**Background**

A toy company supplies a large retail chain, which reopens the price every year. The chain wants a micro toy quadcopter to sell at 29.95 US dollars to beginners flying at home. It will crash often, and returns eat the margin.

**Goals**

- Fly for 0.07 h (about 4 minutes) at a mean 6 W from a 3.7 V rechargeable supply.
- Full thrust of at least 1.4 times its weight at 3.7 V.
- Hold its height with the throttle stick released.
- Obey the existing 2.4 GHz handset at 20 m in the open.
- Show the pilot which end is the front, also in a dim room.
- Meet a flat wall at 1.5 m/s in level flight without the blades touching it, and fly on.
- Let the user replace propellers and whatever shields them without tools.

**Constraints**

- 200,000 a year. Factory cost of the aircraft, without handset, at most 8 US dollars.
- At most 100 × 100 × 30 mm, to fit the retail tray, and at most 22 g.
- Dry indoor use.
- Charging through a standard USB Micro-B lead, whose grip must stay outside the body.
- A switch on the body that cuts power to the motors.
- Styling asks for a dummy camera at the front.
- The maker is a plastics moulder with a hand assembly line. Its presses do not reliably fill housing walls under 0.9 mm or blades under 0.8 mm at their thickest, and its moulds take one side-moving core at most. The final line does no soldering.

## Design

**What the tray and the weight allow**

At the 22 g limit each rotor carries 5.5 g in hover and must reach 7.7 g for the climb. I budget 16 g for a craft this size, but the walls and blades this shop can fill bring it to about 18.4 g, or 4.6 g a rotor. The other load cases are a wall at 1.5 m/s, which puts 0.018 × 1.5² / 2 = 0.02 J into one guard, and a blocked rotor.

Propeller size comes first. With 3.2 mm between neighbouring discs and the guards reaching 6.75 mm past them at the sides, the width is twice the propeller's diameter plus 16.7 mm. The 100 mm limit would allow 41.6 mm propellers. For the same thrust and blade shape, torque grows with diameter: 0.33 mN m at full thrust on a 35.4 mm propeller becomes 0.39 mN m. The 6 × 12 mm coreless motor I want is rated at 0.35. So I take 35.4 mm propellers on a 38.6 mm square, which makes the craft 87.5 mm wide over the guards.

The motors are brushed and drive the propellers directly. Brushless motors would last longer, but each needs a three-phase driver where a brushed one needs a single transistor, and the cost aim settles it. At 33,000 rpm and 0.56 A the motor needs 33,000 / 15,000 + 0.56 × 2.4 = 3.5 V, which leaves under 0.2 V of the 3.7 for leads and transistors; their drop isn't worked out yet. I estimate 7.5 g of lift there, 1.6 times the weight; the 1.4 asked for would hold up to 4 × 7.5 / 1.4 = 21 g.  The motor's own bushes carry the propeller. Diagonal rotors turn the same way and neighbours opposite ways, so the torques cancel in hover.

Flight takes 6 W × 0.07 h = 0.42 Wh. A 120 mAh cell holds 0.44 Wh; 100 mAh would hold only 0.37. Its 3.6 A continuous rating covers the 2.3 A of full throttle.

**Packing the middle**

The cell is 15 mm wide and the board about 22 mm. Side by side they need 37 mm, and only 30.4 mm is free between neighbouring pods. So they stack: cell below, board above, under a dome. The height to the propeller hubs is 23.8 mm.

I also consider making the board the airframe, with the motors in its corners. That board would be about 47 mm square against my 34 mm over the ears, nearly twice the panel area in four layers, and every crash would bend its solder joints. A moulded frame carries the loads instead, and the 0.8 mm FR4 board is clamped between its posts and the shell's bosses.

The gap between pouch and board is 1.65 mm. A 2 mm foam cushion fills it, holds the cell down and insulates it. Parts over the cell are at most 0.6 mm high, which leaves 1.05 mm, less the crushed foam, for swelling.

**Two mouldings and one side core**

Frame and shell are ABS, injection moulded and parted at the seam 13 mm above the floor. The walls are 0.95 mm, and 0.9 mm in the cell bay. Only bevelled edges are thinner. A lip and rebate at the seam would have to share one wall, (0.95 − 0.1) / 2 = 0.43 mm each, so the two edges butt instead. The caps centre the shell on the motors with about 0.1 mm of play, and a step of that size may show. The posts' tops are 3.2 mm wide round a 1.4 mm hole, which leaves (3.2 − 1.4) / 2 = 0.9 mm; 3.0 mm would leave 0.8. The motors' bores widen to 6.4 mm at the seam, in pods of 8.2 mm: again 0.9 mm. The screws' holes in the shell have no lead-in, which would thin their bosses to 0.75 mm, and they end 1.0 mm below its outside. The one side core goes to the hollow dummy camera. The lamp windows, charging opening and switch opening are therefore all notches that start at the seam, where the mould opens anyway.

Each motor slides into a 6.3 mm bore down to a seat. Three V-shaped ribs, 5.88 mm across their crests, grip the 6.0 mm can; the crests crush and take up the tolerance. The shell's cap stops 0.2 mm above the can. Four 1.2 × 6 mm screws go up through the posts and the board into the shell, and stirrups on the shell snap under catches on the pods.

**What meets the wall**

Full rings round the discs would need about 121 mm of rail a rotor, against 30 mm for an arc on the outer side. At 3.5 mm² of nylon that adds about 1.4 g to the craft. I take the arc, on two struts. It stands 8.0 mm beyond the blade tips along the arm. On the craft's flat sides the guards lead the discs by 6.7 mm.

The guards are separate, because they are what breaks. One PA6 mould makes all four. A forked tongue clips into the pod, and its barbs let go when pinched from below. Each tine bends about 0.4 mm over 5 mm, a strain of 1.5 × 1.2 × 0.4 / 25 = 3%, which conditioned PA6 takes repeatedly (about 3.6%) but dry PA6 doesn't (2.4%), so the guards need conditioning.

The propellers are PP, 0.8 mm thick along the blade's middle, with thinner edges. Their bore has three flats, 0.1 mm tight on the 0.8 mm shaft, so they press on and pull off. There are two moulds, one for each hand, and both run in smoky clear for the front and black for the rear. One pip under a blade and under its arm marks clockwise, two mark anticlockwise.

**Power, signals and leads**

The slide switch carries 0.3 A and the motors draw 2.2 A, so it works the gate of a main transistor. The knob ends about level with the wall, with 1.8 mm for a fingernail at each end of its throw. The Micro-B socket's mouth is flush with the back of the hump, so the whole grip stays outside.

A barometer gives the height. Open-cell foam keeps light and propeller wash off it. The aerial is a bent wire, with about 32 mm of its length over the board and clear of the copper; a track on this small board would lie among ground planes and motor leads. Blue lamps in front and orange ones behind shine through the notches.

Each motor's leads leave its lower end, loop through the foot, rise in a duct beside the can and end in a plug. The cell's plug has two poles for each side of the supply, at 2 A each.

**Assembly and service**

The pad, cell and cushion go into the frame, then the motors, with their leads standing up. The board drops on the posts, and the motor plugs go on from above, the cell's last. Nothing is soldered here. The shell follows with the barometer's foam in it, then the screws from below, the guards and the propellers. To change a cell, the propellers come off, then the screws, the shell, the plugs and the board. There is no hatch; it would cost another moulding.

**Check against the brief**

- Size: met, 87.5 × 87.5 × 23.8 mm of 100 × 100 × 30. Mass: met by estimate, about 18 g of 22.
- Flight of 0.07 h at 6 W: to be tested; 0.44 Wh against 0.42 leaves little for an aged cell. If it falls short, cell and bay must grow.
- Thrust of 1.4 times the weight: to be tested; estimated at 1.6. The torque must be measured too, as my estimate is only 6% under the motor's rating.
- Holding height: to be tested.
- 20 m of radio: to be tested. The aerial's match under the shell must be measured on the first boards.
- Front and rear told apart: to be tested. It rests on the lamps; in daylight the propellers' colours help a little.
- Flat wall: the guards touch first, by at least 6.7 mm. Surviving 1.5 m/s is to be tested. To keep the rail off the blades a guard needs 2 × 0.02 / 0.005² = 1,600 N/m; its stiffness has yet to be calculated. In a harder crash the rail can flex about 5 mm and reach the blades, and a table's corner fits through the gap of about 46 mm between neighbouring guards. Both stay open until the rail is stiffer and the gap narrower, or the chain agrees. A child's fingers can reach the blades too, through that gap and from above and below. The pack and the instructions must warn against touching turning blades, but the hazard remains: the guards must close the way, or the chain's safety tests allow it.
- Tool-free replacement: to be tested, for the guard's clip force and the propeller's grip on its shaft.
- Micro-B charging and motor cut-off: met, by the flush mouth and the motors' switched 12 A transistor.
- Dummy camera: met. Dry indoor use: met; the bay's vents are open.
- Shop limits: one side core, met. Wall thickness: met, 0.9 mm at the thinnest, bevelled edges aside. Blades: met, 0.8 mm at their thickest against 0.8. The price is a seam without a lip, where a small step may show.
- Cost: not costed. Parts, moulds and line time at 200,000 a year must be priced against the 8 dollars before release. Brushed motors, the small board, shared propeller and guard moulds and the single side core serve it.
- If all four motors stall, the cell's plug sees about 4.5 A against its 4 A. The controller cuts them after 0.1 s. The plug's maker must still confirm that pulse, or a stronger plug go in.

design.py (build123d, millimetres) builds the pieces and their assembly, and ends with product, the parts list, where each made piece names the folder of its shop programs. Its other words: bodies: what moves as one, the first standing still; joins: how the copies of a body hold; joints: a tree, each at 0 in the pose drawn; holds_by: the pair that keeps a setting, or hand, or load; stops: copies that meet at the end of a range; cables: drawn only; order: each copy with the way it comes from, and how far; show: about six seconds of the product at work; yearly: how many are made in a year; spec: the ratings, loads, sizes and flows of such a product; drives: what moves each axis; balances: it walks, flies, swims or balances.

FILE: design.py
"""Micro toy quadcopter: four coreless motors, one board and one pouch cell between two mouldings. The nose points to -y."""
import functools
import math
from itertools import accumulate

from build123d import *


# Airframe
PITCH = 38.6                    # between neighbouring rotors
ARM = PITCH / math.sqrt(2)      # from the centre to a rotor
SEAM = 13.0                     # where shell and frame meet, above the feet
WALL = 0.95
DRAFT = 1.0
PLAY = 0.1
SLACK = 0.15                    # at catches and barbs, so that they latch at any tolerance
WAIST = 12.2                    # half the body's width; each side is the parabola x = WAIST + y * y / BOW
BOW, INNER_BOW = 29.4, 31.0
CROWN, INNER_FULL = 6.6, 1.85   # the dome above the seam; its inside is a little less full, so that the shoulders keep their wall
BAND, BELLY, HULL_FULL = 1.8, 5.1, 5  # the hull below the seam: its upright band round the board, its whole depth

# Hump, and the tail under it
HUMP_W, HUMP_FLAT, HUMP_H, HUMP_BACK, HUMP_EASE, HUMP_BLEND = 10.2, 7.5, 5.7, 13.1, 1.0, 0.7
TAIL_H, HUMP_ROOF = 2.9, 1.1

# Nose barrel
NOSE_D, NOSE_FRONT, NOSE_RAKE = 7.6, 13.1, 15
NOSE_Z = SEAM - 1.6
LENS_D, LENS_H, LENS_Y, PIER_Y = 4.0, 0.5, 11.7, 10.7  # dummy lens, and the pier behind it

# Motor, coreless 6 x 12
MOTOR_D, MOTOR_L, MOTOR_Z = 6.0, 12.0, SEAM - 8
SHAFT_D, SHAFT_OUT = 0.8, 4.3
BUSH_D, BUSH_OUT = 2.2, 0.4
MOTOR_TOP = MOTOR_Z + MOTOR_L

# Pod and cap
POD_D, BORE_D, CAP_HOLE = 8.2, 6.3, 4.0
CAP_TOP = MOTOR_TOP + 2 * PLAY + WALL
SKIRT_R, SKIRT_H = 5.0, 3.9     # the cap flares into the arm, from lug to lug
VENT_W, VENT_R, VENT_H = 2.7, 2.95, 1.5
LUG_W, LUG_R, LUG_WINDOW = 6.2, 5.75, 3.0
LUG_Z, LUG_BAR, LUG_SIDE = SEAM - 5.8, 1.2, 3.6  # the lug is a stirrup that snaps under the pod's catch
CATCH_R, CATCH_RAMP = 4.6, 0.65  # its underside is a 45 degree ramp, so that the shell pulls off by hand
CATCH_Z = LUG_Z + LUG_BAR + SLACK + CATCH_RAMP / 2
FOOT_D, FOOT_H = 3.4, MOTOR_Z - 0.4
RIB_W, RIB_H, RIB_FLANK, RIB_LEAD = 0.04, 0.4, 60, 1.2  # a crush rib is a narrow V, whose crest yields before the wall behind it
GRIP_D, GRIP_L, GRIP_ANGLE = 5.88, 5.0, 135  # three ribs grip the can; the inner two stand near the arm's floor, so that they don't wedge the duct open
DUCT_W, DUCT_X, DUCT_Z = 1.5, 3.6, 1.8  # wire channel beside the motor

# Guard and its socket, measured outward from the rotor's axis
HOLDER_W, CHEEK_END = 5.7, 6.7
NECK_W, NECK_X, NECK_END = 3.4, 4.3, 6.2
GUARD_T, STRUT_TIP_T = 2.2, 1.2  # the struts thin toward the rail
TONGUE_T, TONGUE_L, TONGUE_R, TINE, FORK_L = 2.6, 6.0, 0.85, 1.2, 5.0
BARB, BARB_X, BARB_W, BARB_L = 0.45, 4.45, 1.2, 1.3  # under the neck only, where the mould reaches down to it
SOCKET_PLAY, CRUSH, CRUSH_L = 0.06, 0.04, 1.5  # four short ribs at the tongue's root span the play and are crushed in the socket
HOLDER_WALL = 1.5               # the outer wall, which the tongue pries on in a crash
HOLDER_END = NECK_X + TONGUE_T + HOLDER_WALL
SHOULDER, CROTCH = (7.4, 3.05), 7.6
STRUT_OUTER, STRUT_INNER = 21, 24       # angles of a strut's two edges to the arm
RAIL_R, RAIL_W, RAIL_TIP, RAIL_TIP_W = 24.4, 2.6, (19.9, 13.2), 2.1
RAIL_Z, RAIL_H, STRUT_KNEE = SEAM + 6.3, 1.5, 8.2

# Propeller
PROP_D, HUB_D = 35.4, 3.6
BLADE = [(0.4, 1.6), (2, 1.9), (4, 2.35), (8, 3.05), (11.5, 3.3), (14, 3.05), (16, 2.35), (17.1, 1.45)]  # radius, half chord
HUB_H, HUB_BORE, HUB_GRIP, HUB_DEPTH, HUB_GAP = 6.0, 0.9, 0.7, 3.5, 0.4
BLADE_Z, BLADE_PITCH, BLADE_STEEPEST, CAMBER = 3.4, 17, 26, 0.45
BLADE_SHEET, BLADE_STATIONS = 7.2, (0, 4.5, 9, 13.5, 18)  # the twisted sheet that a blade is cut from
BLADE_T, BLADE_EDGE = 0.8, 0.3
HUB_Z = MOTOR_TOP + BUSH_OUT + HUB_GAP
HANDS = (1, -1, 1, -1)          # of the rotors on the four arms: 1 is anticlockwise, seen from above
PIPS = {-1: 1, 1: 2}            # the hand's mark, under each blade and under the arm that takes it
PIP_D, PIP_H, PIP_PITCH, PIP_ON_BLADE, PIP_ON_ARM = 0.9, 0.25, 1.4, 4.0, 19.0

# Cell and bay, which lie across the craft with the protection circuit toward +x
CELL_W, CELL_L, CELL_T = 15, 17, 7.5
TAB_L, TAB_T = 3, 4
BAY_W, BAY_L, BAY_Z, BAY_WALL = 16, 21, 0.65, 0.9
PAD_W, PAD_L, PAD_T = 8, 15, 0.5
CUSHION_W, CUSHION_L, CUSHION_T = 15, 17, 2
CELL_Z = BAY_Z + BAY_WALL + PAD_T
SLOT_W, SLOT_L, SLOT_X, SLOT_Y = 1.6, 6, 4, 5.6

# Screws and board
SCREW_D, SCREW_L, HEAD_D, HEAD_H = 1.2, 6, 2.3, 1.0
SCREW_AT = 15.0                 # along each arm
BOSS_D, PILOT_D, PILOT_DEPTH, SCREW_GRIP = 2.9, 0.95, 3.5, 3.4  # the grip less the point leaves two diameters of full thread; a deeper pilot would thin the shell above it
SCREW_HOLE, HEAD_ROOM, POST_TOP_D = 1.4, 2.7, 3.2
BOARD_T, BOARD_SIDE, BOARD_BACK, BOARD_BACK_W = 0.8, 11.05, 12.0, 8.5
EAR_W, EAR_END = 4.9, 21.8
BOARD_Z = SEAM - BAND           # 1.65 over the pouch, where no part is higher than 0.6: the cushion leaves it 1 to swell
BOARD_TOP = BOARD_Z + BOARD_T
HEAD_Z = BOARD_TOP + SCREW_GRIP - SCREW_L
LAMP_X, LAMP_TURN = 7.2, 25     # on the board's front and rear edges, looking out square to them
LAMP_Y = BOARD_SIDE + LAMP_X ** 2 / INNER_BOW
WINDOW_W, WINDOW_H, WINDOW_UP = 3.0, 2.7, 0.8  # below and above the seam: a lamp shows from 45 degrees under the level to 45 over it
SWITCH_W, SWITCH_L, SWITCH_H, SWITCH_FRONT = 6.7, 2.6, 1.4, 10.3
KNOB_W, KNOB_T, KNOB_L, SLIDER_W, THROW = 1.3, 0.8, 2.0, 3.6, 1.5
NAIL_ROOM = 1.8                 # beside the knob, at each end of its throw
NOTCH_W = KNOB_W + THROW + 2 * NAIL_ROOM
USB_SIZE, USB_MOUTH, USB_ROOM = (7.5, 5.0, 2.45), (6.9, 3.6, 1.85), 0.2  # USB 2.0 Micro-B; its mouth is flush with the hump's back
USB_LEGS = [(3.5, 2.15, 0.5, 1.15), (2.5, 4.85, 0.85, 0.55)]  # their slots: from the middle, behind the mouth, width, length
BARO_AT, BARO_SIZE = (0, 4.8), (2.5, 2.0, 0.95)
FOAM_W, FOAM_T, FOAM_R, FOAM_SEAT_D = 4.0, 4.0, 0.5, 4.2

# Leads, plugs and aerial
LEAD_D, LEAD_SLACK = 0.6, 1.0   # AWG 28; a motor's loop hangs so much lower than it must
POLE_PITCH, SOCKET_L, SOCKET_H, SOCKET_WALL, SOCKET_FLOOR = 1.2, 4.3, 1.4, 0.5, 0.2  # JST ACH, mated from above
PLUG_TIGHT = 0.06               # the contacts pinch the blades, and the header's walls the housing
MOTOR_POLES, MOTOR_SOCKET_END = 2, 21.1
CELL_POLES, CELL_SOCKET_AT = 5, (8.2, 2.0)
LEAD_NOTCH_X, LEAD_NOTCH_W = 9.2, 6.8
AERIAL_D, AERIAL_BEND, AERIAL_HOLE = 0.5, 1.5, 0.7
AERIAL = [(9.2, -5.0, -1.2), (9.2, -5.0, 3.7), (0, 0, 6.44), (-7.5, 4.5, 4.4), (-7.5, -6.5, 4.1)]  # its corners, from the board's top: a quarter wave at 2.44 GHz

LOW = (Align.CENTER, Align.CENTER, Align.MIN)
LEAN = math.tan(math.radians(DRAFT))


def on_arms(radius=ARM):
    """The four arms, each with its x pointing outward."""
    return PolarLocations(radius, 4, start_angle=45)


def at_lamp(sx, sy):
    """A lamp's place on the board's edge, with y pointing outward."""
    return Location((sx * LAMP_X, sy * LAMP_Y), 90 - 90 * sy + sx * sy * LAMP_TURN)


def at_lamps():
    return Locations([at_lamp(sx, sy) for sx in (-1, 1) for sy in (-1, 1)])


def side_points(waist, bow):
    """One hollow side of the body, from the round end of one arm, inside its pod, to that of the next."""
    half = [(waist + y * y / bow, y) for y in (0, 3, 6, 9, 11.5, 14, 16)]
    centre, radius = sum(half[-1]) / 2, (half[-1][0] - half[-1][1]) / math.sqrt(2)
    half += [(centre + radius, centre), (centre + radius / math.sqrt(2),) * 2]
    return [Vector(x, -y) for x, y in half[:0:-1]] + [Vector(p) for p in half]


def four_sides(points, spacing):
    """A closed ring of four like splines that meet smoothly on the arms' ridges."""
    run = [0, *accumulate((q - p).length for p, q in zip(spacing, spacing[1:]))]
    speed = (points[1] - points[0]).length / run[1]
    ends = [Vector(1, 1).normalized() * speed, Vector(-1, 1).normalized() * speed]
    side = Edge.make_spline(points, ends, parameters=run, scale=False)
    return Wire([side.rotate(Axis.Z, 90 * k) for k in range(4)])


def bow_at(inset):
    return BOW + (INNER_BOW - BOW) * inset / WALL


def plan(inset):
    """The body's outline at the seam, drawn in by inset."""
    rim = side_points(WAIST - inset, bow_at(inset))
    return Face(four_sides(rim, rim))


@functools.cache
def cushion(waist, bow, height, full=2):
    """A four-armed dome on z = 0, lofted through rings that shrink from its outline to a circle. full: 2 is elliptic, more is squarer."""
    def swell(p):
        return (1 - abs(p.X / (waist + p.Y ** 2 / bow)) ** full) * (1 - abs(p.Y / (waist + p.X ** 2 / bow)) ** full)

    rim, rings = side_points(waist, bow), []
    run = [0, *accumulate((q - p).length for p, q in zip(rim, rim[1:]))]
    circle = [Vector(waist, 0).rotate(Axis.Z, 90 * s / run[-1] - 45) for s in run]
    for angle in range(0, 89, 8):
        size = math.cos(math.radians(angle))
        ring = [(p + (q - p) * (1 - size) ** 2) * size for p, q in zip(rim, circle)]
        heights = [height * math.sqrt(abs(swell(r) - swell(p) * size ** 16)) if angle < 88 else height for p, r in zip(rim, ring)]
        rings.append(four_sides([r * (1 - z * LEAN / 2) + Vector(0, 0, z) for r, z in zip(ring, heights)], rim))
    return Solid.make_loft(rings)


@functools.cache
def hull(inset, full=HULL_FULL):
    """The frame's outside, or with an inset the room in it: a drafted band under the seam."""
    foot = inset + BAND * LEAN
    with BuildPart() as part:
        loft([Pos(0, 0, SEAM) * plan(inset), Pos(0, 0, SEAM - BAND) * plan(foot)], ruled=True)
        with Locations(Location((0, 0, SEAM - BAND), (180, 0, 0))):
            add(cushion(WAIST - foot, bow_at(foot), BELLY - BAND - inset, full))
    return part.part


def turned(profile):
    """A solid of revolution about z from (radius, height) corners."""
    with BuildPart() as part:
        with BuildSketch(Plane.XZ):
            Polygon(*profile, align=None)
        revolve(axis=Axis.Z)
    return part.part


def block(width, length, z0, z1, at=(0, 0), radius=0.0, draft=DRAFT):
    """A drafted block that is widest at z0."""
    with BuildPart() as part:
        with BuildSketch(Plane.XY.offset(z0)):
            with Locations(at):
                RectangleRounded(width, length, radius) if radius else Rectangle(width, length)
        extrude(amount=z1 - z0, taper=draft)
    return part.part


def pip(z):
    """A small cone that points down and ends at z."""
    return turned([(0, z), (PIP_D / 2 - 0.1, z), (PIP_D / 2 + 0.1, z + 2.6 * PIP_H), (0, z + 2.6 * PIP_H)])


def crush_rib(length):
    """Stands on z = 0 without draft, with its crest on the z axis and its root toward +x; above length it ramps away as a lead-in."""
    with BuildPart() as part:
        with BuildSketch():
            with Locations((RIB_H / 2, 0)):
                Trapezoid(RIB_W + 2 * RIB_H / math.tan(math.radians(RIB_FLANK)), RIB_H, RIB_FLANK, rotation=90)
        extrude(amount=length + RIB_LEAD)
        split(bisect_by=Plane((0, 0, length), z_dir=(-RIB_LEAD, 0, RIB_H)), keep=Keep.BOTTOM)
    return part.part


# ---------------------------------------------------------------- upper shell

def hump(inset, roof):
    """The flat-topped box on the shell's back, or with an inset and a roof the room in it."""
    with BuildPart() as part:
        add(block(HUMP_W - 2 * inset, HUMP_BACK - inset - 2, SEAM, SEAM + HUMP_H - roof, (0, (HUMP_BACK - inset + 2) / 2), draft=DRAFT / 2))
        top = part.faces().sort_by(Axis.Z)[-1]
        ease = 1 - 0.4 * inset
        chamfer(top.edges().filter_by(Axis.Y), (HUMP_W - HUMP_FLAT) / 2 * ease, HUMP_EASE * ease, reference=top)
        if not inset:
            back = part.faces().sort_by(Axis.Y)[-1]
            fillet(back.edges().filter_by(lambda e: e.center().Z > SEAM + 1), 0.4)
    return part.part


def lug_room():
    """What the two lugs leave free below the seam, for the frame's pod and arm."""
    with BuildPart() as part:
        inner = POD_D / 2 + 0.15
        add(turned([(0, SEAM), (inner, SEAM), (inner + 0.07, LUG_Z + 0.4), (inner + 0.4, LUG_Z), (inner + 0.4, LUG_Z - 1), (0, LUG_Z - 1)]))
        add(block(3 * POD_D, 2 * LUG_SIDE + 0.2, LUG_Z - 1, SEAM))
    return part.part


def cap_skirt():
    """The flare of a cap into its arm."""
    with BuildPart() as part:
        add(turned([(0, SEAM), (SKIRT_R, SEAM), (SKIRT_R - 0.03, SEAM + 0.9), (POD_D / 2 - 0.2, SEAM + SKIRT_H), (0, SEAM + SKIRT_H)]))
        split(bisect_by=Plane.YZ.offset(-LUG_W / 2 + 0.5), keep=Keep.BOTTOM)
    return part.part


def motor_cap():
    """The cup over a motor, with a stirrup on each side."""
    with BuildPart() as part:
        with BuildSketch(Plane.XZ):
            with BuildLine():
                leg = Polyline((0, SEAM + 3), (0, LUG_Z), (LUG_R, LUG_Z), (LUG_R - 0.05, LUG_Z + LUG_BAR), (LUG_R - 0.55, SEAM + 0.8))
                shoulder = TangentArc(leg @ 1, (POD_D / 2 - 0.5, SEAM + 3), tangent=leg % 1)
                Line(shoulder @ 1, leg @ 0)
            make_face()
        revolve(axis=Axis.Z)
        add(block(LUG_W, 3 * LUG_R, LUG_Z, CAP_TOP), mode=Mode.INTERSECT)
        add(block(LUG_WINDOW + 0.3, 3 * LUG_R, CAP_TOP, LUG_Z + LUG_BAR), mode=Mode.SUBTRACT)
        add(lug_room(), mode=Mode.SUBTRACT)
        with BuildSketch(Plane.XY.offset(SEAM)):
            Circle(POD_D / 2)
        extrude(amount=CAP_TOP - SEAM, taper=DRAFT)
        fillet(part.faces().sort_by(Axis.Z)[-1].edges(), 0.7)
        add(cap_skirt())
    return part.part


def cap_bore():
    return turned([(0, SEAM), (BORE_D / 2 + 0.05, SEAM), (BORE_D / 2, SEAM + 0.3), (BORE_D / 2 - 0.05, CAP_TOP - WALL), (0, CAP_TOP - WALL)])


def cap_openings():
    """The hole for the hub and three cooling slots in the cap's top edge."""
    with BuildPart() as part:
        with BuildSketch(Plane.XY.offset(CAP_TOP - VENT_H)):
            with PolarLocations(VENT_R + 0.6, 3, start_angle=90, angular_range=270):
                Rectangle(2, VENT_W)
            Circle(VENT_R, mode=Mode.SUBTRACT)
            Circle(CAP_HOLE / 2)
        extrude(amount=2 * VENT_H)
    return part.part


def shell_arches():
    """The arches over the nose barrel, and over the charging socket, the switch's knob and the lamps."""
    with BuildPart() as part:
        with BuildSketch(Plane.XZ.offset(WAIST - 3)):
            with Locations((0, NOSE_Z)):
                Circle(NOSE_D / 2 + SLACK)
        extrude(amount=6)
        add(block(USB_SIZE[0] + 2 * USB_ROOM + PLAY, 4, SEAM - 1, BOARD_TOP + USB_SIZE[2] + USB_ROOM, (0, HUMP_BACK)))
        add(block(3, NOTCH_W, SEAM - 1, BOARD_TOP + SWITCH_H + 0.4, (-WAIST, 0)))
        with at_lamps():
            add(block(WINDOW_W, 3, SEAM - 1, SEAM + WINDOW_UP, (0, 0.7)))
    return part.part


def shell_skin():
    with BuildPart() as part:
        with Locations((0, 0, SEAM)):
            add(cushion(WAIST, BOW, CROWN))
        add(hump(0, 0))
        flanks = part.edges(Select.NEW).filter_by(lambda e: abs(e.center().X) > HUMP_W / 2 - 0.2 and e.center().Z > SEAM + 1 and e.length > 2)
        fillet(flanks, HUMP_BLEND)
        with on_arms():
            add(motor_cap())
    return part.part


@functools.cache
def make_upper_shell():
    with BuildPart() as part:
        add(shell_skin())
        # Hollow
        with Locations((0, 0, SEAM)):
            add(cushion(WAIST - WALL, INNER_BOW, CROWN - WALL, INNER_FULL), mode=Mode.SUBTRACT)
        add(hump(WALL, HUMP_ROOF), mode=Mode.SUBTRACT)
        with on_arms():
            add(cap_bore(), mode=Mode.SUBTRACT)
            add(cap_openings(), mode=Mode.SUBTRACT)
        add(shell_arches(), mode=Mode.SUBTRACT)
        # Screw bosses, which reach below the seam and press the board down
        with BuildSketch(Plane.XY.offset(BOARD_TOP)):
            with on_arms(SCREW_AT):
                Circle(BOSS_D / 2)
        extrude(amount=PILOT_DEPTH + 0.65, taper=-DRAFT)
        with Locations((0, 0, BOARD_TOP)), on_arms(SCREW_AT):
            Cylinder(PILOT_D / 2, PILOT_DEPTH, align=LOW, mode=Mode.SUBTRACT)
        # Ring that carries the barometer's foam
        low, high, outer = BOARD_TOP + FOAM_T, SEAM + CROWN - WALL, FOAM_SEAT_D / 2
        with Locations(BARO_AT):
            add(turned([(outer - WALL, low), (outer, low), (outer + 0.05, high - 0.05), (outer - WALL - 0.05, high - 0.05)]))
    return part.part


# ---------------------------------------------------------------- lower frame

def catch_slab():
    return block(LUG_WINDOW - 0.3, 3 * LUG_R, SEAM, CATCH_Z - CATCH_RAMP)


def motor_pod():
    """The tube round a motor with its foot, wire duct, two catches and the guard's socket."""
    with BuildPart() as part:
        foot = CATCH_Z - CATCH_RAMP
        add(turned([(0, foot), (CATCH_R - CATCH_RAMP, foot), (CATCH_R, CATCH_Z), (CATCH_R, CATCH_Z + 0.4), (POD_D / 2 - 0.1, SEAM), (0, SEAM)]))
        add(catch_slab(), mode=Mode.INTERSECT)
        add(turned([(0, 0), (FOOT_D / 2, 0), (POD_D / 2 - (SEAM - FOOT_H) * LEAN * 0.6, FOOT_H), (POD_D / 2, SEAM), (0, SEAM)]))
        fillet(part.faces().sort_by(Axis.Z)[0].edges(), 0.8)
        with BuildSketch(Plane.XY.offset(MOTOR_Z - LEAD_SLACK)):
            with Locations((-DUCT_X, 0)):
                Circle(DUCT_W / 2 + WALL)
        extrude(amount=BOARD_Z - MOTOR_Z + LEAD_SLACK - 0.5, taper=-DRAFT / 2)
        add(block(HOLDER_END - 1, HOLDER_W, SEAM, SEAM - GUARD_T - TONGUE_L, ((HOLDER_END + 1) / 2, 0), 1.5, DRAFT / 2))
    return part.part


def pod_room():
    """The motor's bore with its lead-in, seat and three crush ribs, and the way for its leads."""
    bore, grip, mouth = BORE_D / 2, GRIP_D / 2, SEAM - 0.8
    with BuildPart() as part:
        add(turned([(0, WALL), (1.1, WALL), (2.6, MOTOR_Z - 1), (2.62, MOTOR_Z), (bore - 0.06, MOTOR_Z), (bore, SEAM), (0, SEAM)]))
        with Locations((0, 0, MOTOR_Z)), PolarLocations(grip, 3, start_angle=-GRIP_ANGLE, angular_range=3 * GRIP_ANGLE):
            add(crush_rib(GRIP_L), mode=Mode.SUBTRACT)
        add(turned([(0, mouth), (grip, mouth), (bore + 0.05, SEAM), (0, SEAM)]))
        add(block(DUCT_X + DUCT_W / 2 + 0.2, DUCT_W + 0.2, SEAM, DUCT_Z, (-(DUCT_X + DUCT_W / 2) / 2, 0), 0.8, DRAFT / 2))
    return part.part


def tongue_plan(play, z):
    """The guard's tongue at height z, or with play its socket: flat against the pod, round at the outer corners, drafted downward."""
    lean = (SEAM - GUARD_T - z) * LEAN / 2
    with BuildSketch(Plane.XY.offset(z)) as sketch:
        with Locations((NECK_X + lean, 0)):
            Rectangle(TONGUE_T + play - 2 * lean, NECK_W + 2 * play - 2 * lean, align=(Align.MIN, Align.CENTER))
        fillet(sketch.vertices().group_by(Axis.X)[-1], TONGUE_R + play - lean)
    return sketch.sketch


def socket_room():
    """The hole for the guard's tongue and the saddle for its neck."""
    half, under = NECK_W / 2 + SOCKET_PLAY, SEAM - GUARD_T
    flare = [(NECK_X, half), (NECK_END - PLAY, half), (CHEEK_END, half + 0.7), (CHEEK_END, HOLDER_W / 2 + 0.5), (HOLDER_END + 0.5, HOLDER_W / 2 + 0.5)]
    with BuildPart() as part:
        with BuildSketch(Plane.XY.offset(under)):
            Polygon(*[(x, -y) for x, y in flare], *flare[::-1], align=None)
        extrude(amount=GUARD_T, taper=-DRAFT / 2)
        extrude(tongue_plan(SOCKET_PLAY, under), amount=-TONGUE_L, taper=DRAFT / 2)
    return part.part


def nose():
    with BuildPart() as part:
        with BuildSketch(Plane.XZ.offset(BAY_W / 2 + 0.5)):
            with Locations((0, NOSE_Z)):
                Circle(NOSE_D / 2)
        extrude(amount=7, taper=DRAFT / 2)
        split(bisect_by=Plane((0, -NOSE_FRONT, NOSE_Z), z_dir=Vector(0, 1, 0).rotate(Axis.X, NOSE_RAKE)))
    return part.part


def lens_room():
    """The hollow in the nose, round a dummy lens."""
    with BuildPart() as part:
        with BuildSketch(Plane.XY.offset(NOSE_Z)):
            with BuildLine():
                rim = NOSE_D / 2 - WALL - 0.05
                Polyline((LENS_D / 2, -LENS_Y), (rim, -LENS_Y), (rim + 0.07, -LENS_Y - 4), (0, -LENS_Y - 4), (0, -LENS_Y - LENS_H))
                TangentArc((0, -LENS_Y - LENS_H), (LENS_D / 2, -LENS_Y), tangent=(1, 0))
            make_face()
        revolve(axis=Axis((0, 0, NOSE_Z), (0, 1, 0)))
    return part.part


def hull_room():
    """The hollow of hull and arms; it leaves a pier that carries the nose and four posts that carry the board."""
    with BuildPart() as part:
        add(hull(WALL))
        loft([Pos(0, 0, SEAM) * plan(WALL), Pos(0, 0, SEAM + NOSE_D / 2) * plan(WALL - NOSE_D / 2 * LEAN)], ruled=True)
        add(block(NOSE_D + 0.5, 4, SEAM - BELLY, SEAM + NOSE_D, (0, -PIER_Y - 1.9), 0.4, DRAFT / 2), mode=Mode.SUBTRACT)
        post = HEAD_ROOM / 2 + 0.9
        with on_arms(SCREW_AT):
            add(turned([(0, SEAM - BELLY), (post + 0.06, SEAM - BELLY), (post, BOARD_Z - 1.3), (POST_TOP_D / 2 + 0.05, BOARD_Z - 0.8), (POST_TOP_D / 2, BOARD_Z), (0, BOARD_Z)]), mode=Mode.SUBTRACT)
    return part.part


def bay(outset):
    """The room for the cell, or with an outset its walls."""
    floor = BAY_Z + BAY_WALL
    grow = 2 * outset + (SEAM - floor) * LEAN
    with BuildPart() as part:
        add(block(BAY_L + grow, BAY_W + grow, SEAM, floor - outset, radius=1.1 + outset, draft=DRAFT / 2))
        fillet(part.faces().sort_by(Axis.Z)[0].edges(), 0.5 + outset)
    return part.part


def tail(inset):
    """The box that closes the hump from below, or with an inset the room in it."""
    return block(HUMP_W - 1.4 * inset, 6, SEAM, SEAM - TAIL_H + inset, (0, HUMP_BACK - 0.95 * inset - 3), 0.3 + inset / 2)


def rim_notches():
    """Open to the seam: a window before each lamp, the charging socket's sill, and room for the switch's knob and a fingernail."""
    with BuildPart() as part:
        with at_lamps():
            add(block(WINDOW_W, 3, SEAM, SEAM - WINDOW_H, (0, 0.7)))
        add(block(USB_SIZE[0] + 2 * USB_ROOM, 3, SEAM, BOARD_TOP - USB_ROOM, (0, HUMP_BACK)))
        add(block(3, NOTCH_W, SEAM, SEAM - WINDOW_H, (-WAIST, 0)))
    return part.part


def frame_skin():
    with BuildPart() as part:
        add(bay(BAY_WALL))
        add(hull(0))
        add(tail(0))
        with on_arms():
            add(motor_pod())
        add(nose())
    return part.part


@functools.cache
def make_lower_frame():
    # Hull, bay, posts, feet and openings: all but the nose, the pods' rims and the sockets' cheeks
    with BuildPart() as part:
        add(frame_skin())
        add(hull_room(), mode=Mode.SUBTRACT)
        add(bay(0), mode=Mode.SUBTRACT)
        add(tail(WALL), mode=Mode.SUBTRACT)
        add(lens_room(), mode=Mode.SUBTRACT)
        with on_arms():
            add(pod_room(), mode=Mode.SUBTRACT)
            add(socket_room(), mode=Mode.SUBTRACT)
        add(rim_notches(), mode=Mode.SUBTRACT)
        with on_arms(SCREW_AT):
            add(screw_way(), mode=Mode.SUBTRACT)
        # Vents in the bay's floor
        with BuildSketch(Plane.XY.offset(BAY_Z)):
            with GridLocations(2 * SLOT_X, 2 * SLOT_Y, 2, 2):
                SlotOverall(SLOT_L, SLOT_W)
        extrude(amount=BAY_WALL, mode=Mode.SUBTRACT)
        for place, hand in zip(on_arms(PIP_ON_ARM).locations, HANDS):
            with Locations(place), GridLocations(0, PIP_PITCH, 1, PIPS[hand]):
                add(pip(SEAM - BELLY + 0.45))
    return part.part


def screw_way():
    return turned([(0, SEAM - BELLY), (HEAD_ROOM / 2 + 0.06, SEAM - BELLY), (HEAD_ROOM / 2, HEAD_Z), (SCREW_HOLE / 2, HEAD_Z), (SCREW_HOLE / 2, BOARD_Z), (0, BOARD_Z)])


# ---------------------------------------------------------------- guard

def strut_line(face):
    """The struts' top (face 1), middle (0) or underside (-1) in the plane of the arm, as (radius, height): level at the root, then curving up to the rail."""
    z = SEAM + (face - 1) * GUARD_T / 2
    end = Vector(RAIL_R - RAIL_W / 2, RAIL_Z + 0.1) + Vector(0, face * STRUT_TIP_T / 2).rotate(Axis.Z, 53)
    radius = ((end.X - STRUT_KNEE) ** 2 + (end.Y - z) ** 2) / (2 * (end.Y - z))
    return [(STRUT_KNEE + radius * math.sin(a), z + radius * (1 - math.cos(a))) for a in map(math.radians, (0, 30, 65))]


@functools.cache
def make_guard():
    """Drawn about the rotor's axis, with x pointing outward."""
    reach = RAIL_R + 2
    edge = [(NECK_X, NECK_W / 2), (NECK_END, NECK_W / 2), SHOULDER, (reach, SHOULDER[1] + (reach - SHOULDER[0]) * math.tan(math.radians(STRUT_OUTER))),
            (reach, (reach - CROTCH) * math.tan(math.radians(STRUT_INNER)))]
    under = SEAM - GUARD_T
    with BuildPart() as part:
        # Two struts, cut from a dish
        with BuildSketch(Plane.XZ):
            with BuildLine():
                top, bottom = strut_line(1), strut_line(-1)
                ThreePointArc(*top)
                ThreePointArc(*bottom)
                Polyline(top[0], (0, SEAM), (0, under), bottom[0])
                Line(top[-1], bottom[-1])
            make_face()
            Rectangle(RAIL_R + 0.4, RAIL_Z + RAIL_H - 0.52, align=(Align.MIN, Align.MIN), mode=Mode.INTERSECT)
        revolve(axis=Axis.Z)
        with BuildSketch() as vee:
            Polygon(*[(x, -y) for x, y in edge], (CROTCH, 0), *edge[::-1], align=None)
            fillet(vee.vertices().filter_by_position(Axis.Y, -0.1, 0.1), 0.65)
            fillet(vee.vertices().filter_by_position(Axis.X, SHOULDER[0] - 0.1, SHOULDER[0] + 0.1), 2.5)
            fillet(vee.vertices().filter_by_position(Axis.X, NECK_END - 0.01, NECK_END + 0.01), 0.5)
        extrude(amount=2 * RAIL_Z, mode=Mode.INTERSECT)
        tops = part.faces().filter_by(lambda f: f.normal_at().Z > 0.3 and f.area > 10)
        flanks = part.faces().filter_by(lambda f: abs(f.normal_at().Z) < 0.01 and NECK_X + 0.1 < f.center().X < RAIL_TIP[0])
        fillet([edge for edge in tops.edges() if edge in flanks.edges()], 0.35)
        add(guard_rail())
        add(guard_tongue())
    return part.part


def guard_tongue():
    """A forked tongue. Its ribs take up the play; its barbs catch under the socket and let go when pinched from below."""
    under, half = SEAM - GUARD_T, NECK_W / 2
    ledge = under - TONGUE_L - SLACK
    tip, waist = ledge - BARB_L, half - TINE
    proud = SOCKET_PLAY + CRUSH
    with BuildPart() as part:
        extrude(tongue_plan(0, under), amount=tip - under, taper=DRAFT / 2)
        chamfer(part.faces().sort_by(Axis.Z)[0].edges(), 0.3)
        with BuildSketch(Plane.YZ.offset(BARB_X)):
            Polygon((half - 0.35, tip), (half + BARB - 0.05, ledge - 0.2), (half + BARB - 0.05, ledge), (half - 0.35, ledge), align=None)
            mirror(about=Plane.YZ)
        extrude(amount=BARB_W)
        for side in (-1, 1):
            with Locations(Location((NECK_X + TONGUE_T + proud, side * (half - TONGUE_R), under), (180, 0, 180))):
                add(crush_rib(CRUSH_L))
            with Locations(Location((NECK_END - 0.2, side * (half + proud), under + GUARD_T / 2), (180, 0, side * 90))):
                add(crush_rib(CRUSH_L + GUARD_T / 2))
        with BuildSketch(Plane.YZ.offset(NECK_X - 1)) as fork:
            Polygon((-waist - 0.15, tip), (waist + 0.15, tip), (waist, ledge + FORK_L), (-waist, ledge + FORK_L), align=None)
            fillet(fork.vertices().group_by(Axis.Y)[-1], waist - 0.1)
        extrude(amount=TONGUE_T + 2, mode=Mode.SUBTRACT)
    return part.part


def guard_rail():
    """The arc at the height of the blades, tapering to round tips."""
    tip = Vector(RAIL_TIP)
    out = Vector(1, 0).rotate(Axis.Z, 38) * RAIL_TIP_W / 2
    ahead = out.rotate(Axis.Z, 90)

    def flip(p):
        return Vector(p.X, -p.Y)

    with BuildPart() as part:
        with BuildSketch(Plane.XY.offset(RAIL_Z)):
            with BuildLine():
                ThreePointArc(tip + out, (RAIL_R + RAIL_W / 2, 0), flip(tip + out))
                ThreePointArc(tip - out, (RAIL_R - RAIL_W / 2, 0), flip(tip - out))
                ThreePointArc(tip + out, tip + ahead, tip - out)
                ThreePointArc(flip(tip + out), flip(tip + ahead), flip(tip - out))
            make_face()
        extrude(amount=RAIL_H)
        fillet(part.edges().filter_by(Axis.Z, reverse=True), 0.5)
    return part.part


# ---------------------------------------------------------------- propellers

def blade_line(radius, hand, face):
    """Three points across the blade's cambered sheet: on its top (face 1), middle (0) or underside (-1). hand is 1 if it turns anticlockwise, seen from above."""
    slope = min(BLADE_PITCH / (2 * math.pi * max(radius, 1)), math.tan(math.radians(BLADE_STEEPEST)))
    across = [(-BLADE_SHEET / 2, BLADE_EDGE, CAMBER), (0, BLADE_T, 0), (BLADE_SHEET / 2, BLADE_EDGE, CAMBER)]
    return [Vector(radius, y, BLADE_Z + hand * y * slope - droop + face * thick / 2 * math.hypot(1, slope)) for y, thick, droop in across]


def blade(hand):
    with BuildPart() as part:
        for radius in BLADE_STATIONS:
            with BuildSketch(Plane.YZ.offset(radius)):
                with BuildLine():
                    top, bottom = ([(p.Y, p.Z) for p in blade_line(radius, hand, face)] for face in (1, -1))
                    Spline(top)
                    Spline(bottom)
                    Line(top[0], bottom[0])
                    Line(top[-1], bottom[-1])
                make_face()
        loft()
        with BuildSketch():
            with BuildLine():
                Spline(*BLADE, (PROP_D / 2, 0), *[(r, -c) for r, c in BLADE[::-1]])
                Line(BLADE[0], (BLADE[0][0], -BLADE[0][1]))
            make_face()
        extrude(amount=2 * HUB_H, mode=Mode.INTERSECT)
        # The hand's mark, alike on both blades so that they balance
        with Locations([(PIP_ON_BLADE + k * PIP_PITCH, 0) for k in range(PIPS[hand])]):
            add(pip(BLADE_Z - BLADE_T / 2 - PIP_H - 0.05))
    return part.part


def propeller(hand):
    hub = HUB_D / 2
    with BuildPart() as part:
        add(turned([(0, 0), (hub - 0.1, 0), (hub, BLADE_Z - 1.3), (hub, HUB_H), (0, HUB_H)]))
        fillet(part.faces().sort_by(Axis.Z)[-1].edges(), hub - 0.2)
        with PolarLocations(0, 2):
            add(blade(hand))
        # Blind bore with a lead-in; its three flats are crushed 0.1 tight on the 0.8 shaft and spread into the corners
        with BuildSketch():
            Circle(HUB_BORE / 2)
            RegularPolygon(HUB_GRIP / 2, 3, major_radius=False, mode=Mode.INTERSECT)
        extrude(amount=HUB_DEPTH + 0.1, mode=Mode.SUBTRACT)
        Cone(HUB_GRIP / 2 + 0.35, HUB_GRIP / 2 - 0.05, 0.4, align=LOW, mode=Mode.SUBTRACT)
    return part.part


@functools.cache
def make_propeller_cw():
    return propeller(-1)


@functools.cache
def make_propeller_ccw():
    return propeller(1)


# ---------------------------------------------------------------- board and foam

def on_arm(along, across, arm):
    """A point in plan on arm 0 (rear left), 1 (rear right), 2 (front right) or 3 (front left)."""
    return Vector(along, across).rotate(Axis.Z, 45 + 90 * arm)


def board_plan():
    """Four hollow sides and four ears, 0.15 to 0.35 inside the hull's band; a tongue carries the charging socket, and notches pass the nose's pier and the cell's leads."""
    with BuildSketch() as sketch:
        with BuildLine():
            for arm in range(4):
                Line(on_arm(EAR_END, -EAR_W / 2, arm), on_arm(EAR_END, EAR_W / 2, arm))
                ThreePointArc(on_arm(EAR_END, EAR_W / 2, arm), Vector(0, BOARD_SIDE).rotate(Axis.Z, 90 * arm), on_arm(EAR_END, -EAR_W / 2, arm + 1))
        make_face()
        fillet(sketch.vertices(), 0.8)
        RectangleRounded(BOARD_BACK_W, BOARD_BACK, 0.75, align=(Align.CENTER, Align.MIN))
        with Locations((0, -PIER_Y + 0.3)):
            RectangleRounded(NOSE_D + 1.2, 4, 0.5, align=(Align.CENTER, Align.MAX), mode=Mode.SUBTRACT)
        with Locations((LEAD_NOTCH_X, CELL_SOCKET_AT[1])):
            RectangleRounded(5, LEAD_NOTCH_W, 0.5, align=(Align.MIN, Align.CENTER), mode=Mode.SUBTRACT)
    return sketch.sketch


@functools.cache
def make_control_board():
    with BuildPart() as part:
        with BuildSketch():
            add(board_plan())
            with on_arms(SCREW_AT):
                Circle(SCREW_HOLE / 2, mode=Mode.SUBTRACT)
            with Locations(AERIAL[0][:2]):
                Circle(AERIAL_HOLE / 2, mode=Mode.SUBTRACT)
            for x, behind, width, length in USB_LEGS:
                with Locations((x, HUMP_BACK - behind), (-x, HUMP_BACK - behind)):
                    SlotOverall(max(width, length), min(width, length), rotation=90 * (length > width), mode=Mode.SUBTRACT)
        extrude(amount=BOARD_T)
    return part.part


def make_aerial():
    """A wire that stands in the board and arches clear of its copper; the shell's crown steadies it."""
    with BuildPart() as part:
        with BuildLine():
            FilletPolyline(*AERIAL, radius=AERIAL_BEND)
        with BuildSketch(Plane(origin=AERIAL[0])):
            Circle(AERIAL_D / 2)
        sweep()
    return part.part


def foam(width, length, thickness):
    with BuildPart() as part:
        with BuildSketch():
            RectangleRounded(width, length, FOAM_R)
        extrude(amount=thickness)
    return part.part


def make_cell_pad():
    return foam(PAD_W, PAD_L, PAD_T)


def make_cell_cushion():
    """Covers the pouch. The board squeezes it, so that it holds the cell down and keeps the board's parts off the foil."""
    return foam(CUSHION_W, CUSHION_L, CUSHION_T)


def make_barometer_foam():
    """Open cells let the air's pressure through, and keep light and the propellers' wash off the sensor. It sticks to the shell; its dry face lies on the port."""
    return foam(FOAM_W, FOAM_W, FOAM_T)


# ---------------------------------------------------------------- bought parts

def make_motor_can():
    """End cap with its brushes and thrust seat, steel can, and the central tube with its two bushes and the magnet."""
    can, bush, top = MOTOR_D / 2, SHAFT_D / 2 + 0.02, MOTOR_L + BUSH_OUT
    with BuildPart() as part:
        add(turned([(0, 0), (can - 0.2, 0), (can, 0.2), (can, MOTOR_L - 0.2), (can - 0.2, MOTOR_L), (BUSH_D / 2, MOTOR_L), (BUSH_D / 2, top), (bush, top),
                    (bush, 11), (0.65, 11), (0.65, 4.4), (bush, 4.4), (bush, 3.2), (2.05, 3.2), (2.05, 10.6), (0.9, 10.6), (0.9, MOTOR_L - 0.35),
                    (can - 0.35, MOTOR_L - 0.35), (can - 0.35, 0.8), (0.6, 0.8), (0.6, 0.5), (0, 0.5)]))
        with PolarLocations(0, 2), Locations((0.6, 0.92, 0.8)):
            Box(2, 0.2, 0.9, align=LOW)
    return part.part


def make_motor_rotor():
    """Shaft, commutator and the hollow basket of windings."""
    shaft, tip = SHAFT_D / 2, MOTOR_L + SHAFT_OUT
    return turned([(0, 0.52), (shaft, 0.52), (shaft, 0.95), (0.8, 0.95), (0.8, 2.2), (2.5, 2.2), (2.5, 11.2), (2.2, 11.2), (2.2, 2.9), (shaft, 2.9),
                   (shaft, tip - 0.1), (shaft - 0.1, tip), (0, tip)])


def make_cell():
    """The pouch, and across its whole end the folded seal with the protection circuit."""
    with BuildPart() as part:
        Box(CELL_W, CELL_L, CELL_T, align=LOW)
        fillet(part.edges(), 1)
        with Locations((0, CELL_L / 2 - 1, 1.2)):
            Box(CELL_W - 0.4, TAB_L + 1, TAB_T - 1.2, align=(Align.CENTER, Align.MIN, Align.MIN))
    return part.part


def make_switch_body():
    """Stands on the board at z = 0; its front face is at y = 0."""
    with BuildPart() as part:
        Box(SWITCH_W, SWITCH_L, SWITCH_H, align=(Align.CENTER, Align.MAX, Align.MIN))
        with Locations((0, -0.3, SWITCH_H / 2)):
            Box(SLIDER_W + THROW, 1.6, KNOB_T + 0.1, align=(Align.CENTER, Align.MAX, Align.CENTER), mode=Mode.SUBTRACT)
            Box(KNOB_W + THROW + 0.2, 0.6, KNOB_T + 0.1, mode=Mode.SUBTRACT)
    return part.part


def make_switch_slider():
    with BuildPart() as part:
        with Locations((0, -0.35, SWITCH_H / 2)):
            Box(SLIDER_W, 1.5, KNOB_T, align=(Align.CENTER, Align.MAX, Align.CENTER))
            Box(KNOB_W, KNOB_L + 0.35, KNOB_T, align=(Align.CENTER, Align.MIN, Align.CENTER))
    return part.part


def make_charging_socket():
    """USB 2.0 Micro-B receptacle, with its mouth at y = 0: the keyed shell, the contacts' tongue and four legs through the board."""
    height = USB_SIZE[2]
    with BuildPart() as part:
        for (width, length, high), mode in ((USB_SIZE, Mode.ADD), (USB_MOUTH, Mode.SUBTRACT)):
            with BuildSketch(Plane.XZ) as shell:
                with Locations((0, height / 2)):
                    Rectangle(width, high)
                chamfer(shell.vertices().group_by(Axis.Y)[0], 0.4 * high)
                fillet(shell.vertices().group_by(Axis.Y)[-1], 0.2 * high)
            extrude(amount=length, mode=mode)
        with Locations((0, -0.8, height / 2 + 0.35)):
            Box(5.0, 3, 0.6, align=(Align.CENTER, Align.MAX, Align.CENTER))
        for x, behind, width, length in USB_LEGS:
            with Locations((x + 0.05, -behind, -BOARD_T), (-x - 0.05, -behind, -BOARD_T)):
                Box(0.2, length - 0.3, BOARD_T + 0.9, align=LOW)
    return part.part


@functools.cache
def plug(poles, tight=0):
    """A JST ACH housing, with its leads' end at x = 0; an ear on one side keys it. With tight, the room for it in its header."""
    width = (poles - 1) * POLE_PITCH + 2
    with BuildPart() as part:
        with BuildSketch(Plane.XY.offset(SOCKET_FLOOR)):
            Rectangle(SOCKET_L - 0.8, width - tight, align=(Align.MAX, Align.CENTER))
            with Locations((-1.4, width / 2)):
                Rectangle(0.8, 2 * SOCKET_WALL)
            with Locations((-SOCKET_L + 1.4, 0)), GridLocations(0, POLE_PITCH, 1, poles):
                Rectangle(1.2, 0.2 + tight, mode=Mode.SUBTRACT)
        extrude(amount=SOCKET_H - SOCKET_FLOOR)
    return part.part


@functools.cache
def socket(poles):
    """A JST ACH header: a tray with a blade for each pole, open above and toward the leads."""
    with BuildPart() as part:
        Box(SOCKET_L, (poles - 1) * POLE_PITCH + 2 + 2 * SOCKET_WALL, SOCKET_H, align=(Align.MAX, Align.CENTER, Align.MIN))
        add(plug(poles, PLUG_TIGHT), mode=Mode.SUBTRACT)
    return part.part


def make_motor_socket():
    return socket(MOTOR_POLES)


def make_motor_plug():
    return plug(MOTOR_POLES)


def make_cell_socket():
    return socket(CELL_POLES)


def make_cell_plug():
    return plug(CELL_POLES)


def make_barometer():
    """A metal lid with the pressure port."""
    with BuildPart() as part:
        Box(*BARO_SIZE, align=LOW)
        with Locations((0.6, 0, BARO_SIZE[2])):
            Hole(0.15, 0.2)
    return part.part


def make_screw():
    tip = 0.8 * SCREW_D
    with BuildPart() as part:
        add(turned([(0, -SCREW_L), (0.1, -SCREW_L), (SCREW_D / 2, tip - SCREW_L), (SCREW_D / 2, 0), (HEAD_D / 2, 0), (HEAD_D / 2, 0.6), (0.75, HEAD_H), (0, HEAD_H)]))
        with Locations((0, 0, HEAD_H)), PolarLocations(0, 2, angular_range=180):
            Box(1.2, 0.3, 1, mode=Mode.SUBTRACT)
    return part.part


# ---------------------------------------------------------------- the product

# For each arm: its rotor's name, its propeller and the angle of its blades
ROTORS = [("rear left", "Rear left propeller-1", 137), ("rear right", "Rear right propeller-1", 44),
          ("front right", "Front right propeller-1", 135), ("front left", "Front left propeller-1", 47)]
MOTORS = ["Anticlockwise motor {}-1", "Clockwise motor {}-1", "Anticlockwise motor {}-2", "Clockwise motor {}-2"]
CANS, SHAFTS = ([m.format(kind) for m in MOTORS] for kind in ("can", "rotor"))
PROPELLERS = [r[1] for r in ROTORS]
GUARDS, SCREWS, SOCKETS, PLUGS = ([f"{name}-{k}" for k in range(1, 5)] for name in ("Guard", "Screw", "Motor socket", "Motor plug"))
SWITCH = ["Switch body-1", "Switch slider-1"]
UP, DOWN = [0, 0, 1], [0, 0, -1]
LEAD_Z = BOARD_TOP + (SOCKET_FLOOR + SOCKET_H) / 2
LEAD_BEND = 3 * LEAD_D


def at_rotor(arm, z, angle=0):
    return Location(on_arm(ARM, 0, arm) + Vector(0, 0, z), (0, 0, angle))


def at_cell(z):
    return Location((-TAB_L / 2, 0, z), (0, 0, -90))


def motor_lead(arm, side, colour):
    """From the end cap in a slack loop through the foot, up the duct and over into its plug."""
    def point(along, across, z, ahead, rise):
        return ["frame", list(on_arm(along, side * across, arm) + Vector(0, 0, z)), list(on_arm(ahead, 0, arm) + Vector(0, 0, rise))]

    pair, low, duct = 0.55 * LEAD_D, MOTOR_Z - LEAD_SLACK, ARM - DUCT_X
    return {"d": LEAD_D, "finish": f"{colour} plastic", "through": [
        point(ARM, pair, MOTOR_Z, 0, -1), point(ARM, pair, low, 0, -1), point(ARM - DUCT_X / 2, pair, low - DUCT_X / 2, -1, 0), point(duct, pair, low, 0, 1),
        point(duct, pair, LEAD_Z - LEAD_BEND - 0.4, 0, 1), point(MOTOR_SOCKET_END, POLE_PITCH / 2, LEAD_Z, -1, 0)]}

def cell_lead(pole, colour):
    """From the protection circuit in a slack bow along the bay's end, up through the board's notch and over into the plug."""
    x, y = CELL_SOCKET_AT[0], CELL_SOCKET_AT[1] + ((CELL_POLES - 1) / 2 - pole) * POLE_PITCH
    return {"d": LEAD_D, "finish": f"{colour} plastic", "through": [
        ["frame", [x + 1, y - 6, CELL_Z + TAB_T], [0, 0.6, 0.8]], ["frame", [x + 1.3, y - 3, CELL_Z + TAB_T + 2.2], [0.1, 0.85, 0.5]],
        ["frame", [x + LEAD_BEND, y, LEAD_Z - LEAD_BEND], UP], ["frame", [x, y, LEAD_Z], [-1, 0, 0]]]}


MOTOR = "coreless brushed motor 6 x 12, 0.8 shaft, 3.7 V 3 W, 15000 rpm/V, 2.4 ohm, "
SLIDE = "slide switch SPDT MSK-12C02 with detent, 2.0 knob, no pegs, 12 V 0.3 A"

if __name__ == "__main__":
    can, rotor, screw = make_motor_can(), make_motor_rotor(), make_screw()
    assembly = Compound(children=[
        Location() * make_lower_frame(),  # Lower frame-1
        Location() * make_upper_shell(),  # Upper shell-1
        *[place * make_guard() for place in on_arms().locations],  # Guard
        at_rotor(0, HUB_Z, ROTORS[0][2]) * make_propeller_ccw(),  # Rear left propeller-1
        at_rotor(1, HUB_Z, ROTORS[1][2]) * make_propeller_cw(),  # Rear right propeller-1
        at_rotor(2, HUB_Z, ROTORS[2][2]) * make_propeller_ccw(),  # Front right propeller-1
        at_rotor(3, HUB_Z, ROTORS[3][2]) * make_propeller_cw(),  # Front left propeller-1
        *[at_rotor(arm, MOTOR_Z) * can for arm in (0, 2)],  # Anticlockwise motor can
        *[at_rotor(arm, MOTOR_Z) * rotor for arm in (0, 2)],  # Anticlockwise motor rotor
        *[at_rotor(arm, MOTOR_Z) * can for arm in (1, 3)],  # Clockwise motor can
        *[at_rotor(arm, MOTOR_Z) * rotor for arm in (1, 3)],  # Clockwise motor rotor
        at_cell(CELL_Z - PAD_T) * make_cell_pad(),  # Cell pad-1
        at_cell(CELL_Z) * make_cell(),  # Cell-1
        at_cell(CELL_Z + CELL_T) * make_cell_cushion(),  # Cell cushion-1
        Location((0, 0, BOARD_Z)) * make_control_board(),  # Control board-1
        Location((0, 0, BOARD_TOP)) * make_aerial(),  # Aerial-1
        Location((-SWITCH_FRONT, 0, BOARD_TOP), (0, 0, 90)) * make_switch_body(),  # Switch body-1
        Location((-SWITCH_FRONT, -THROW / 2, BOARD_TOP), (0, 0, 90)) * make_switch_slider(),  # Switch slider-1
        Location((0, HUMP_BACK, BOARD_TOP)) * make_charging_socket(),  # Charging socket-1
        *[Pos(0, 0, BOARD_TOP) * place * make_motor_socket() for place in on_arms(MOTOR_SOCKET_END).locations],  # Motor socket
        *[Pos(0, 0, BOARD_TOP) * place * make_motor_plug() for place in on_arms(MOTOR_SOCKET_END).locations],  # Motor plug
        Location((*CELL_SOCKET_AT, BOARD_TOP)) * make_cell_socket(),  # Cell socket-1
        Location((*CELL_SOCKET_AT, BOARD_TOP)) * make_cell_plug(),  # Cell plug-1
        Location((*BARO_AT, BOARD_TOP)) * make_barometer(),  # Barometer-1
        Location((*BARO_AT, BOARD_TOP)) * make_barometer_foam(),  # Barometer foam-1
        *[Location(on_arm(SCREW_AT, 0, arm) + Vector(0, 0, HEAD_Z), (180, 0, 0)) * screw for arm in range(4)],  # Screw
    ])

product = {
    "name": "Micro toy quadcopter",
    "yearly": 200000,
    "pieces": {
        "Lower frame": {"folder": "lower_frame", "material": "ABS", "finish": "#242426 plastic"},
        "Upper shell": {"folder": "upper_shell", "material": "ABS", "finish": "#242426 plastic"},
        "Guard": {"folder": "guard", "material": "PA6", "finish": "#e01f26 plastic"},
        "Rear left propeller": {"folder": "propeller_ccw", "material": "PP", "finish": "#202020 plastic"},
        "Rear right propeller": {"folder": "propeller_cw", "material": "PP", "finish": "#202020 plastic"},
        "Front right propeller": {"folder": "propeller_ccw", "material": "PP", "finish": "#505050 clear plastic"},
        "Front left propeller": {"folder": "propeller_cw", "material": "PP", "finish": "#505050 clear plastic"},
        "Control board": {"folder": "control_board", "material": "FR4", "finish": "green plastic"},
        "Cell pad": {"folder": "cell_pad", "material": "foam", "finish": "white foam"},
        "Cell cushion": {"folder": "cell_cushion", "material": "foam", "finish": "black foam"},
        "Aerial": {"folder": "aerial", "material": "phosphor bronze", "finish": "bronze"},
        "Barometer foam": {"folder": "barometer_foam", "material": "foam", "finish": "black foam"},
        "Anticlockwise motor can": {"bought": MOTOR + "anticlockwise", "material": "steel", "finish": "nickel", "grams": 1.1},
        "Anticlockwise motor rotor": {"bought": MOTOR + "anticlockwise", "material": "steel", "finish": "copper", "grams": 0.2},
        "Clockwise motor can": {"bought": MOTOR + "clockwise", "material": "steel", "finish": "nickel", "grams": 1.1},
        "Clockwise motor rotor": {"bought": MOTOR + "clockwise", "material": "steel", "finish": "copper", "grams": 0.2},
        "Cell": {"bought": "lithium polymer pouch cell 751517, 3.7 V 120 mAh 30C (60C for 10 s), with 8 A protection circuit and 10k NTC thermistor, five leads", "finish": "aluminium", "grams": 3.5},
        "Switch body": {"bought": SLIDE, "finish": "nickel", "grams": 0.06},
        "Switch slider": {"bought": SLIDE, "finish": "black plastic", "grams": 0.01},
        "Charging socket": {"bought": "USB 2.0 Micro-B socket Amphenol 10118194, with legs through the board, 1.8 A, 10000 cycles", "finish": "nickel", "grams": 0.2},
        "Motor socket": {"bought": "socket JST BM02B-ACHSS, 2 poles at 1.2, keyed, 2 A", "finish": "white plastic", "grams": 0.025},
        "Motor plug": {"bought": "plug JST ACHR-02V-S, crimped on the motor's leads, 2 A", "finish": "white plastic", "grams": 0.015},
        "Cell socket": {"bought": "socket JST BM05B-ACHSS, 5 poles at 1.2, keyed, 2 A a pole", "finish": "white plastic", "grams": 0.05},
        "Cell plug": {"bought": "plug JST ACHR-05V-S, crimped on the cell's leads, 2 A a pole", "finish": "white plastic", "grams": 0.035},
        "Barometer": {"bought": "pressure sensor chip BMP280, 3 V", "finish": "nickel", "grams": 0.01},
        "Screw": {"bought": "TAPPING 1.2x6"},
    },
    "bodies": {"frame": ["Lower frame-1"], "slider": ["Switch slider-1"], **{f"{r[0]} rotor": [shaft, r[1]] for r, shaft in zip(ROTORS, SHAFTS)}},
    "joins": [
        *[[can, "Lower frame-1", "press"] for can in CANS],
        *[[propeller, shaft, "press"] for propeller, shaft in zip(PROPELLERS, SHAFTS)],
        *[[guard, "Lower frame-1", "snap"] for guard in GUARDS],
        ["Upper shell-1", "Lower frame-1", "snap"],
        # The pad is double-sided tape, and peels off with the cell; cushion and barometer foam are self-adhesive on one face
        ["Cell pad-1", "Lower frame-1", "glue"], ["Cell-1", "Cell pad-1", "glue"], ["Cell cushion-1", "Cell-1", "glue"], ["Barometer foam-1", "Upper shell-1", "glue"],
        *[[part, "Control board-1", "solder"] for part in ("Switch body-1", "Charging socket-1", "Barometer-1", "Aerial-1", "Cell socket-1", *SOCKETS)],
        *[[*pair, "press"] for pair in (*zip(PLUGS, SOCKETS), ("Cell plug-1", "Cell socket-1"))],
    ],
    "joints": [
        *[{"name": name, "type": "hinge", "on": "frame", "moves": f"{name} rotor", "at": list(at_rotor(arm, MOTOR_TOP).position), "axis": [0, 0, hand]}
          for arm, ((name, _, _), hand) in enumerate(zip(ROTORS, HANDS))],
        {"name": "power", "type": "slide", "on": "frame", "moves": "slider", "at": [-SWITCH_FRONT, 0, BOARD_TOP + SWITCH_H / 2], "axis": [0, 1, 0], "range": [0, THROW], "holds_by": SWITCH},
    ],
    "stops": [{"joint": "power", "at": end, "between": SWITCH} for end in (0, THROW)],
    # Direct drive, estimated: a rotor hovers its 4.6 g at 25,000 rpm and 0.2 mN m, and lifts 7.5 g at 33,000 rpm, 0.33 mN m and 0.56 A; peak is the stall
    "drives": [{"joint": r[0], "by": [can, shaft], "rated": 0.00035, "peak": 0.0008, "speed": 33000 * 6} for r, can, shaft in zip(ROTORS, CANS, SHAFTS)],
    "balances": True,
    # Rails. VBAT: 3.0 to 4.2 V from the cell, 3.6 A and 7.2 A for 10 s, on two pairs of leads. It gives 1.2 A in hover, 2.3 A at full throttle,
    #   and 4.5 A for the moment in which all four motors stall (1.5 A each, less the cell's sag).
    # VSW: VBAT behind the main transistor Q5 (12 A), which the slide switch turns on; it feeds the motors and the four lamps, so off cuts the drives.
    # +3V0: 200 mA from U5, of which controller, radio, inertial sensor and barometer take 40.
    # VUSB: 5 V from the Micro-B socket; U6 charges at 100 mA and reads the cell's thermistor on the yellow lead.
    # Motors: each on its own pair of leads (2 A) to the socket on its ear, switched by Q1 to Q4 (5 A). The controller reads a shunt under each,
    #   and stops all four when one draws over 1 A for 0.1 s; it holds them off while the charging lead is in.
    "cables": [
        *[motor_lead(arm, side, colour) for arm, hand in enumerate(HANDS) for side, colour in zip((1, -1), ("white", "black") if hand > 0 else ("red", "blue"))],
        *[cell_lead(pole, colour) for pole, colour in enumerate(("red", "red", "yellow", "black", "black"))],
    ],
    # Nothing is soldered in the frame: the leads stand up with their plugs while the board goes in, and the cell is plugged last
    "order": [
        {"put": ["Lower frame-1"]},
        *[{"put": [copy], "from": UP, "travel": 16} for copy in ("Cell pad-1", "Cell-1", "Cell cushion-1")],
        *[{"put": [can, shaft], "from": UP, "travel": 14} for can, shaft in zip(CANS, SHAFTS)],
        {"group": "board", "steps": [
            {"put": ["Control board-1"]},
            {"put": SWITCH, "from": UP, "travel": 5},
            {"put": ["Charging socket-1", "Barometer-1", "Cell socket-1", *SOCKETS], "from": UP, "travel": 5},
            {"put": ["Aerial-1"], "from": UP, "travel": 5}]},
        {"put": ["@board"], "from": UP, "travel": 14},
        {"put": PLUGS, "from": UP, "travel": 2},
        {"put": ["Cell plug-1"], "from": UP, "travel": 2},
        {"group": "shell", "steps": [
            {"put": ["Upper shell-1"]},
            {"put": ["Barometer foam-1"], "from": DOWN, "travel": 12}]},
        {"put": ["@shell"], "from": UP, "travel": 18},
        {"put": SCREWS, "from": DOWN, "travel": 16},
        {"put": GUARDS, "from": UP, "travel": 18},
        {"put": PROPELLERS, "from": UP, "travel": 8},
    ],
    "show": [
        {"move": {"power": THROW}, "seconds": 0.5},
        {"light": True, "seconds": 0.5},
        *[{"move": {r[0]: 360 * t for r, t in zip(ROTORS, turns)}, "seconds": seconds, "steady": True}
          for turns, seconds in (((4, 4, 4, 4), 2), ((9, 9, 7, 7), 1.5), ((14, 12, 12, 10), 1.5))],
    ],
    # The mass is an estimate from craft of this size; the walls and blades that this shop can fill bring it to 18 g
    "spec": {"size": [88, 88, 24], "grams": 16, "volts": 3.7, "watts": 6, "run_hours": 0.07},
}
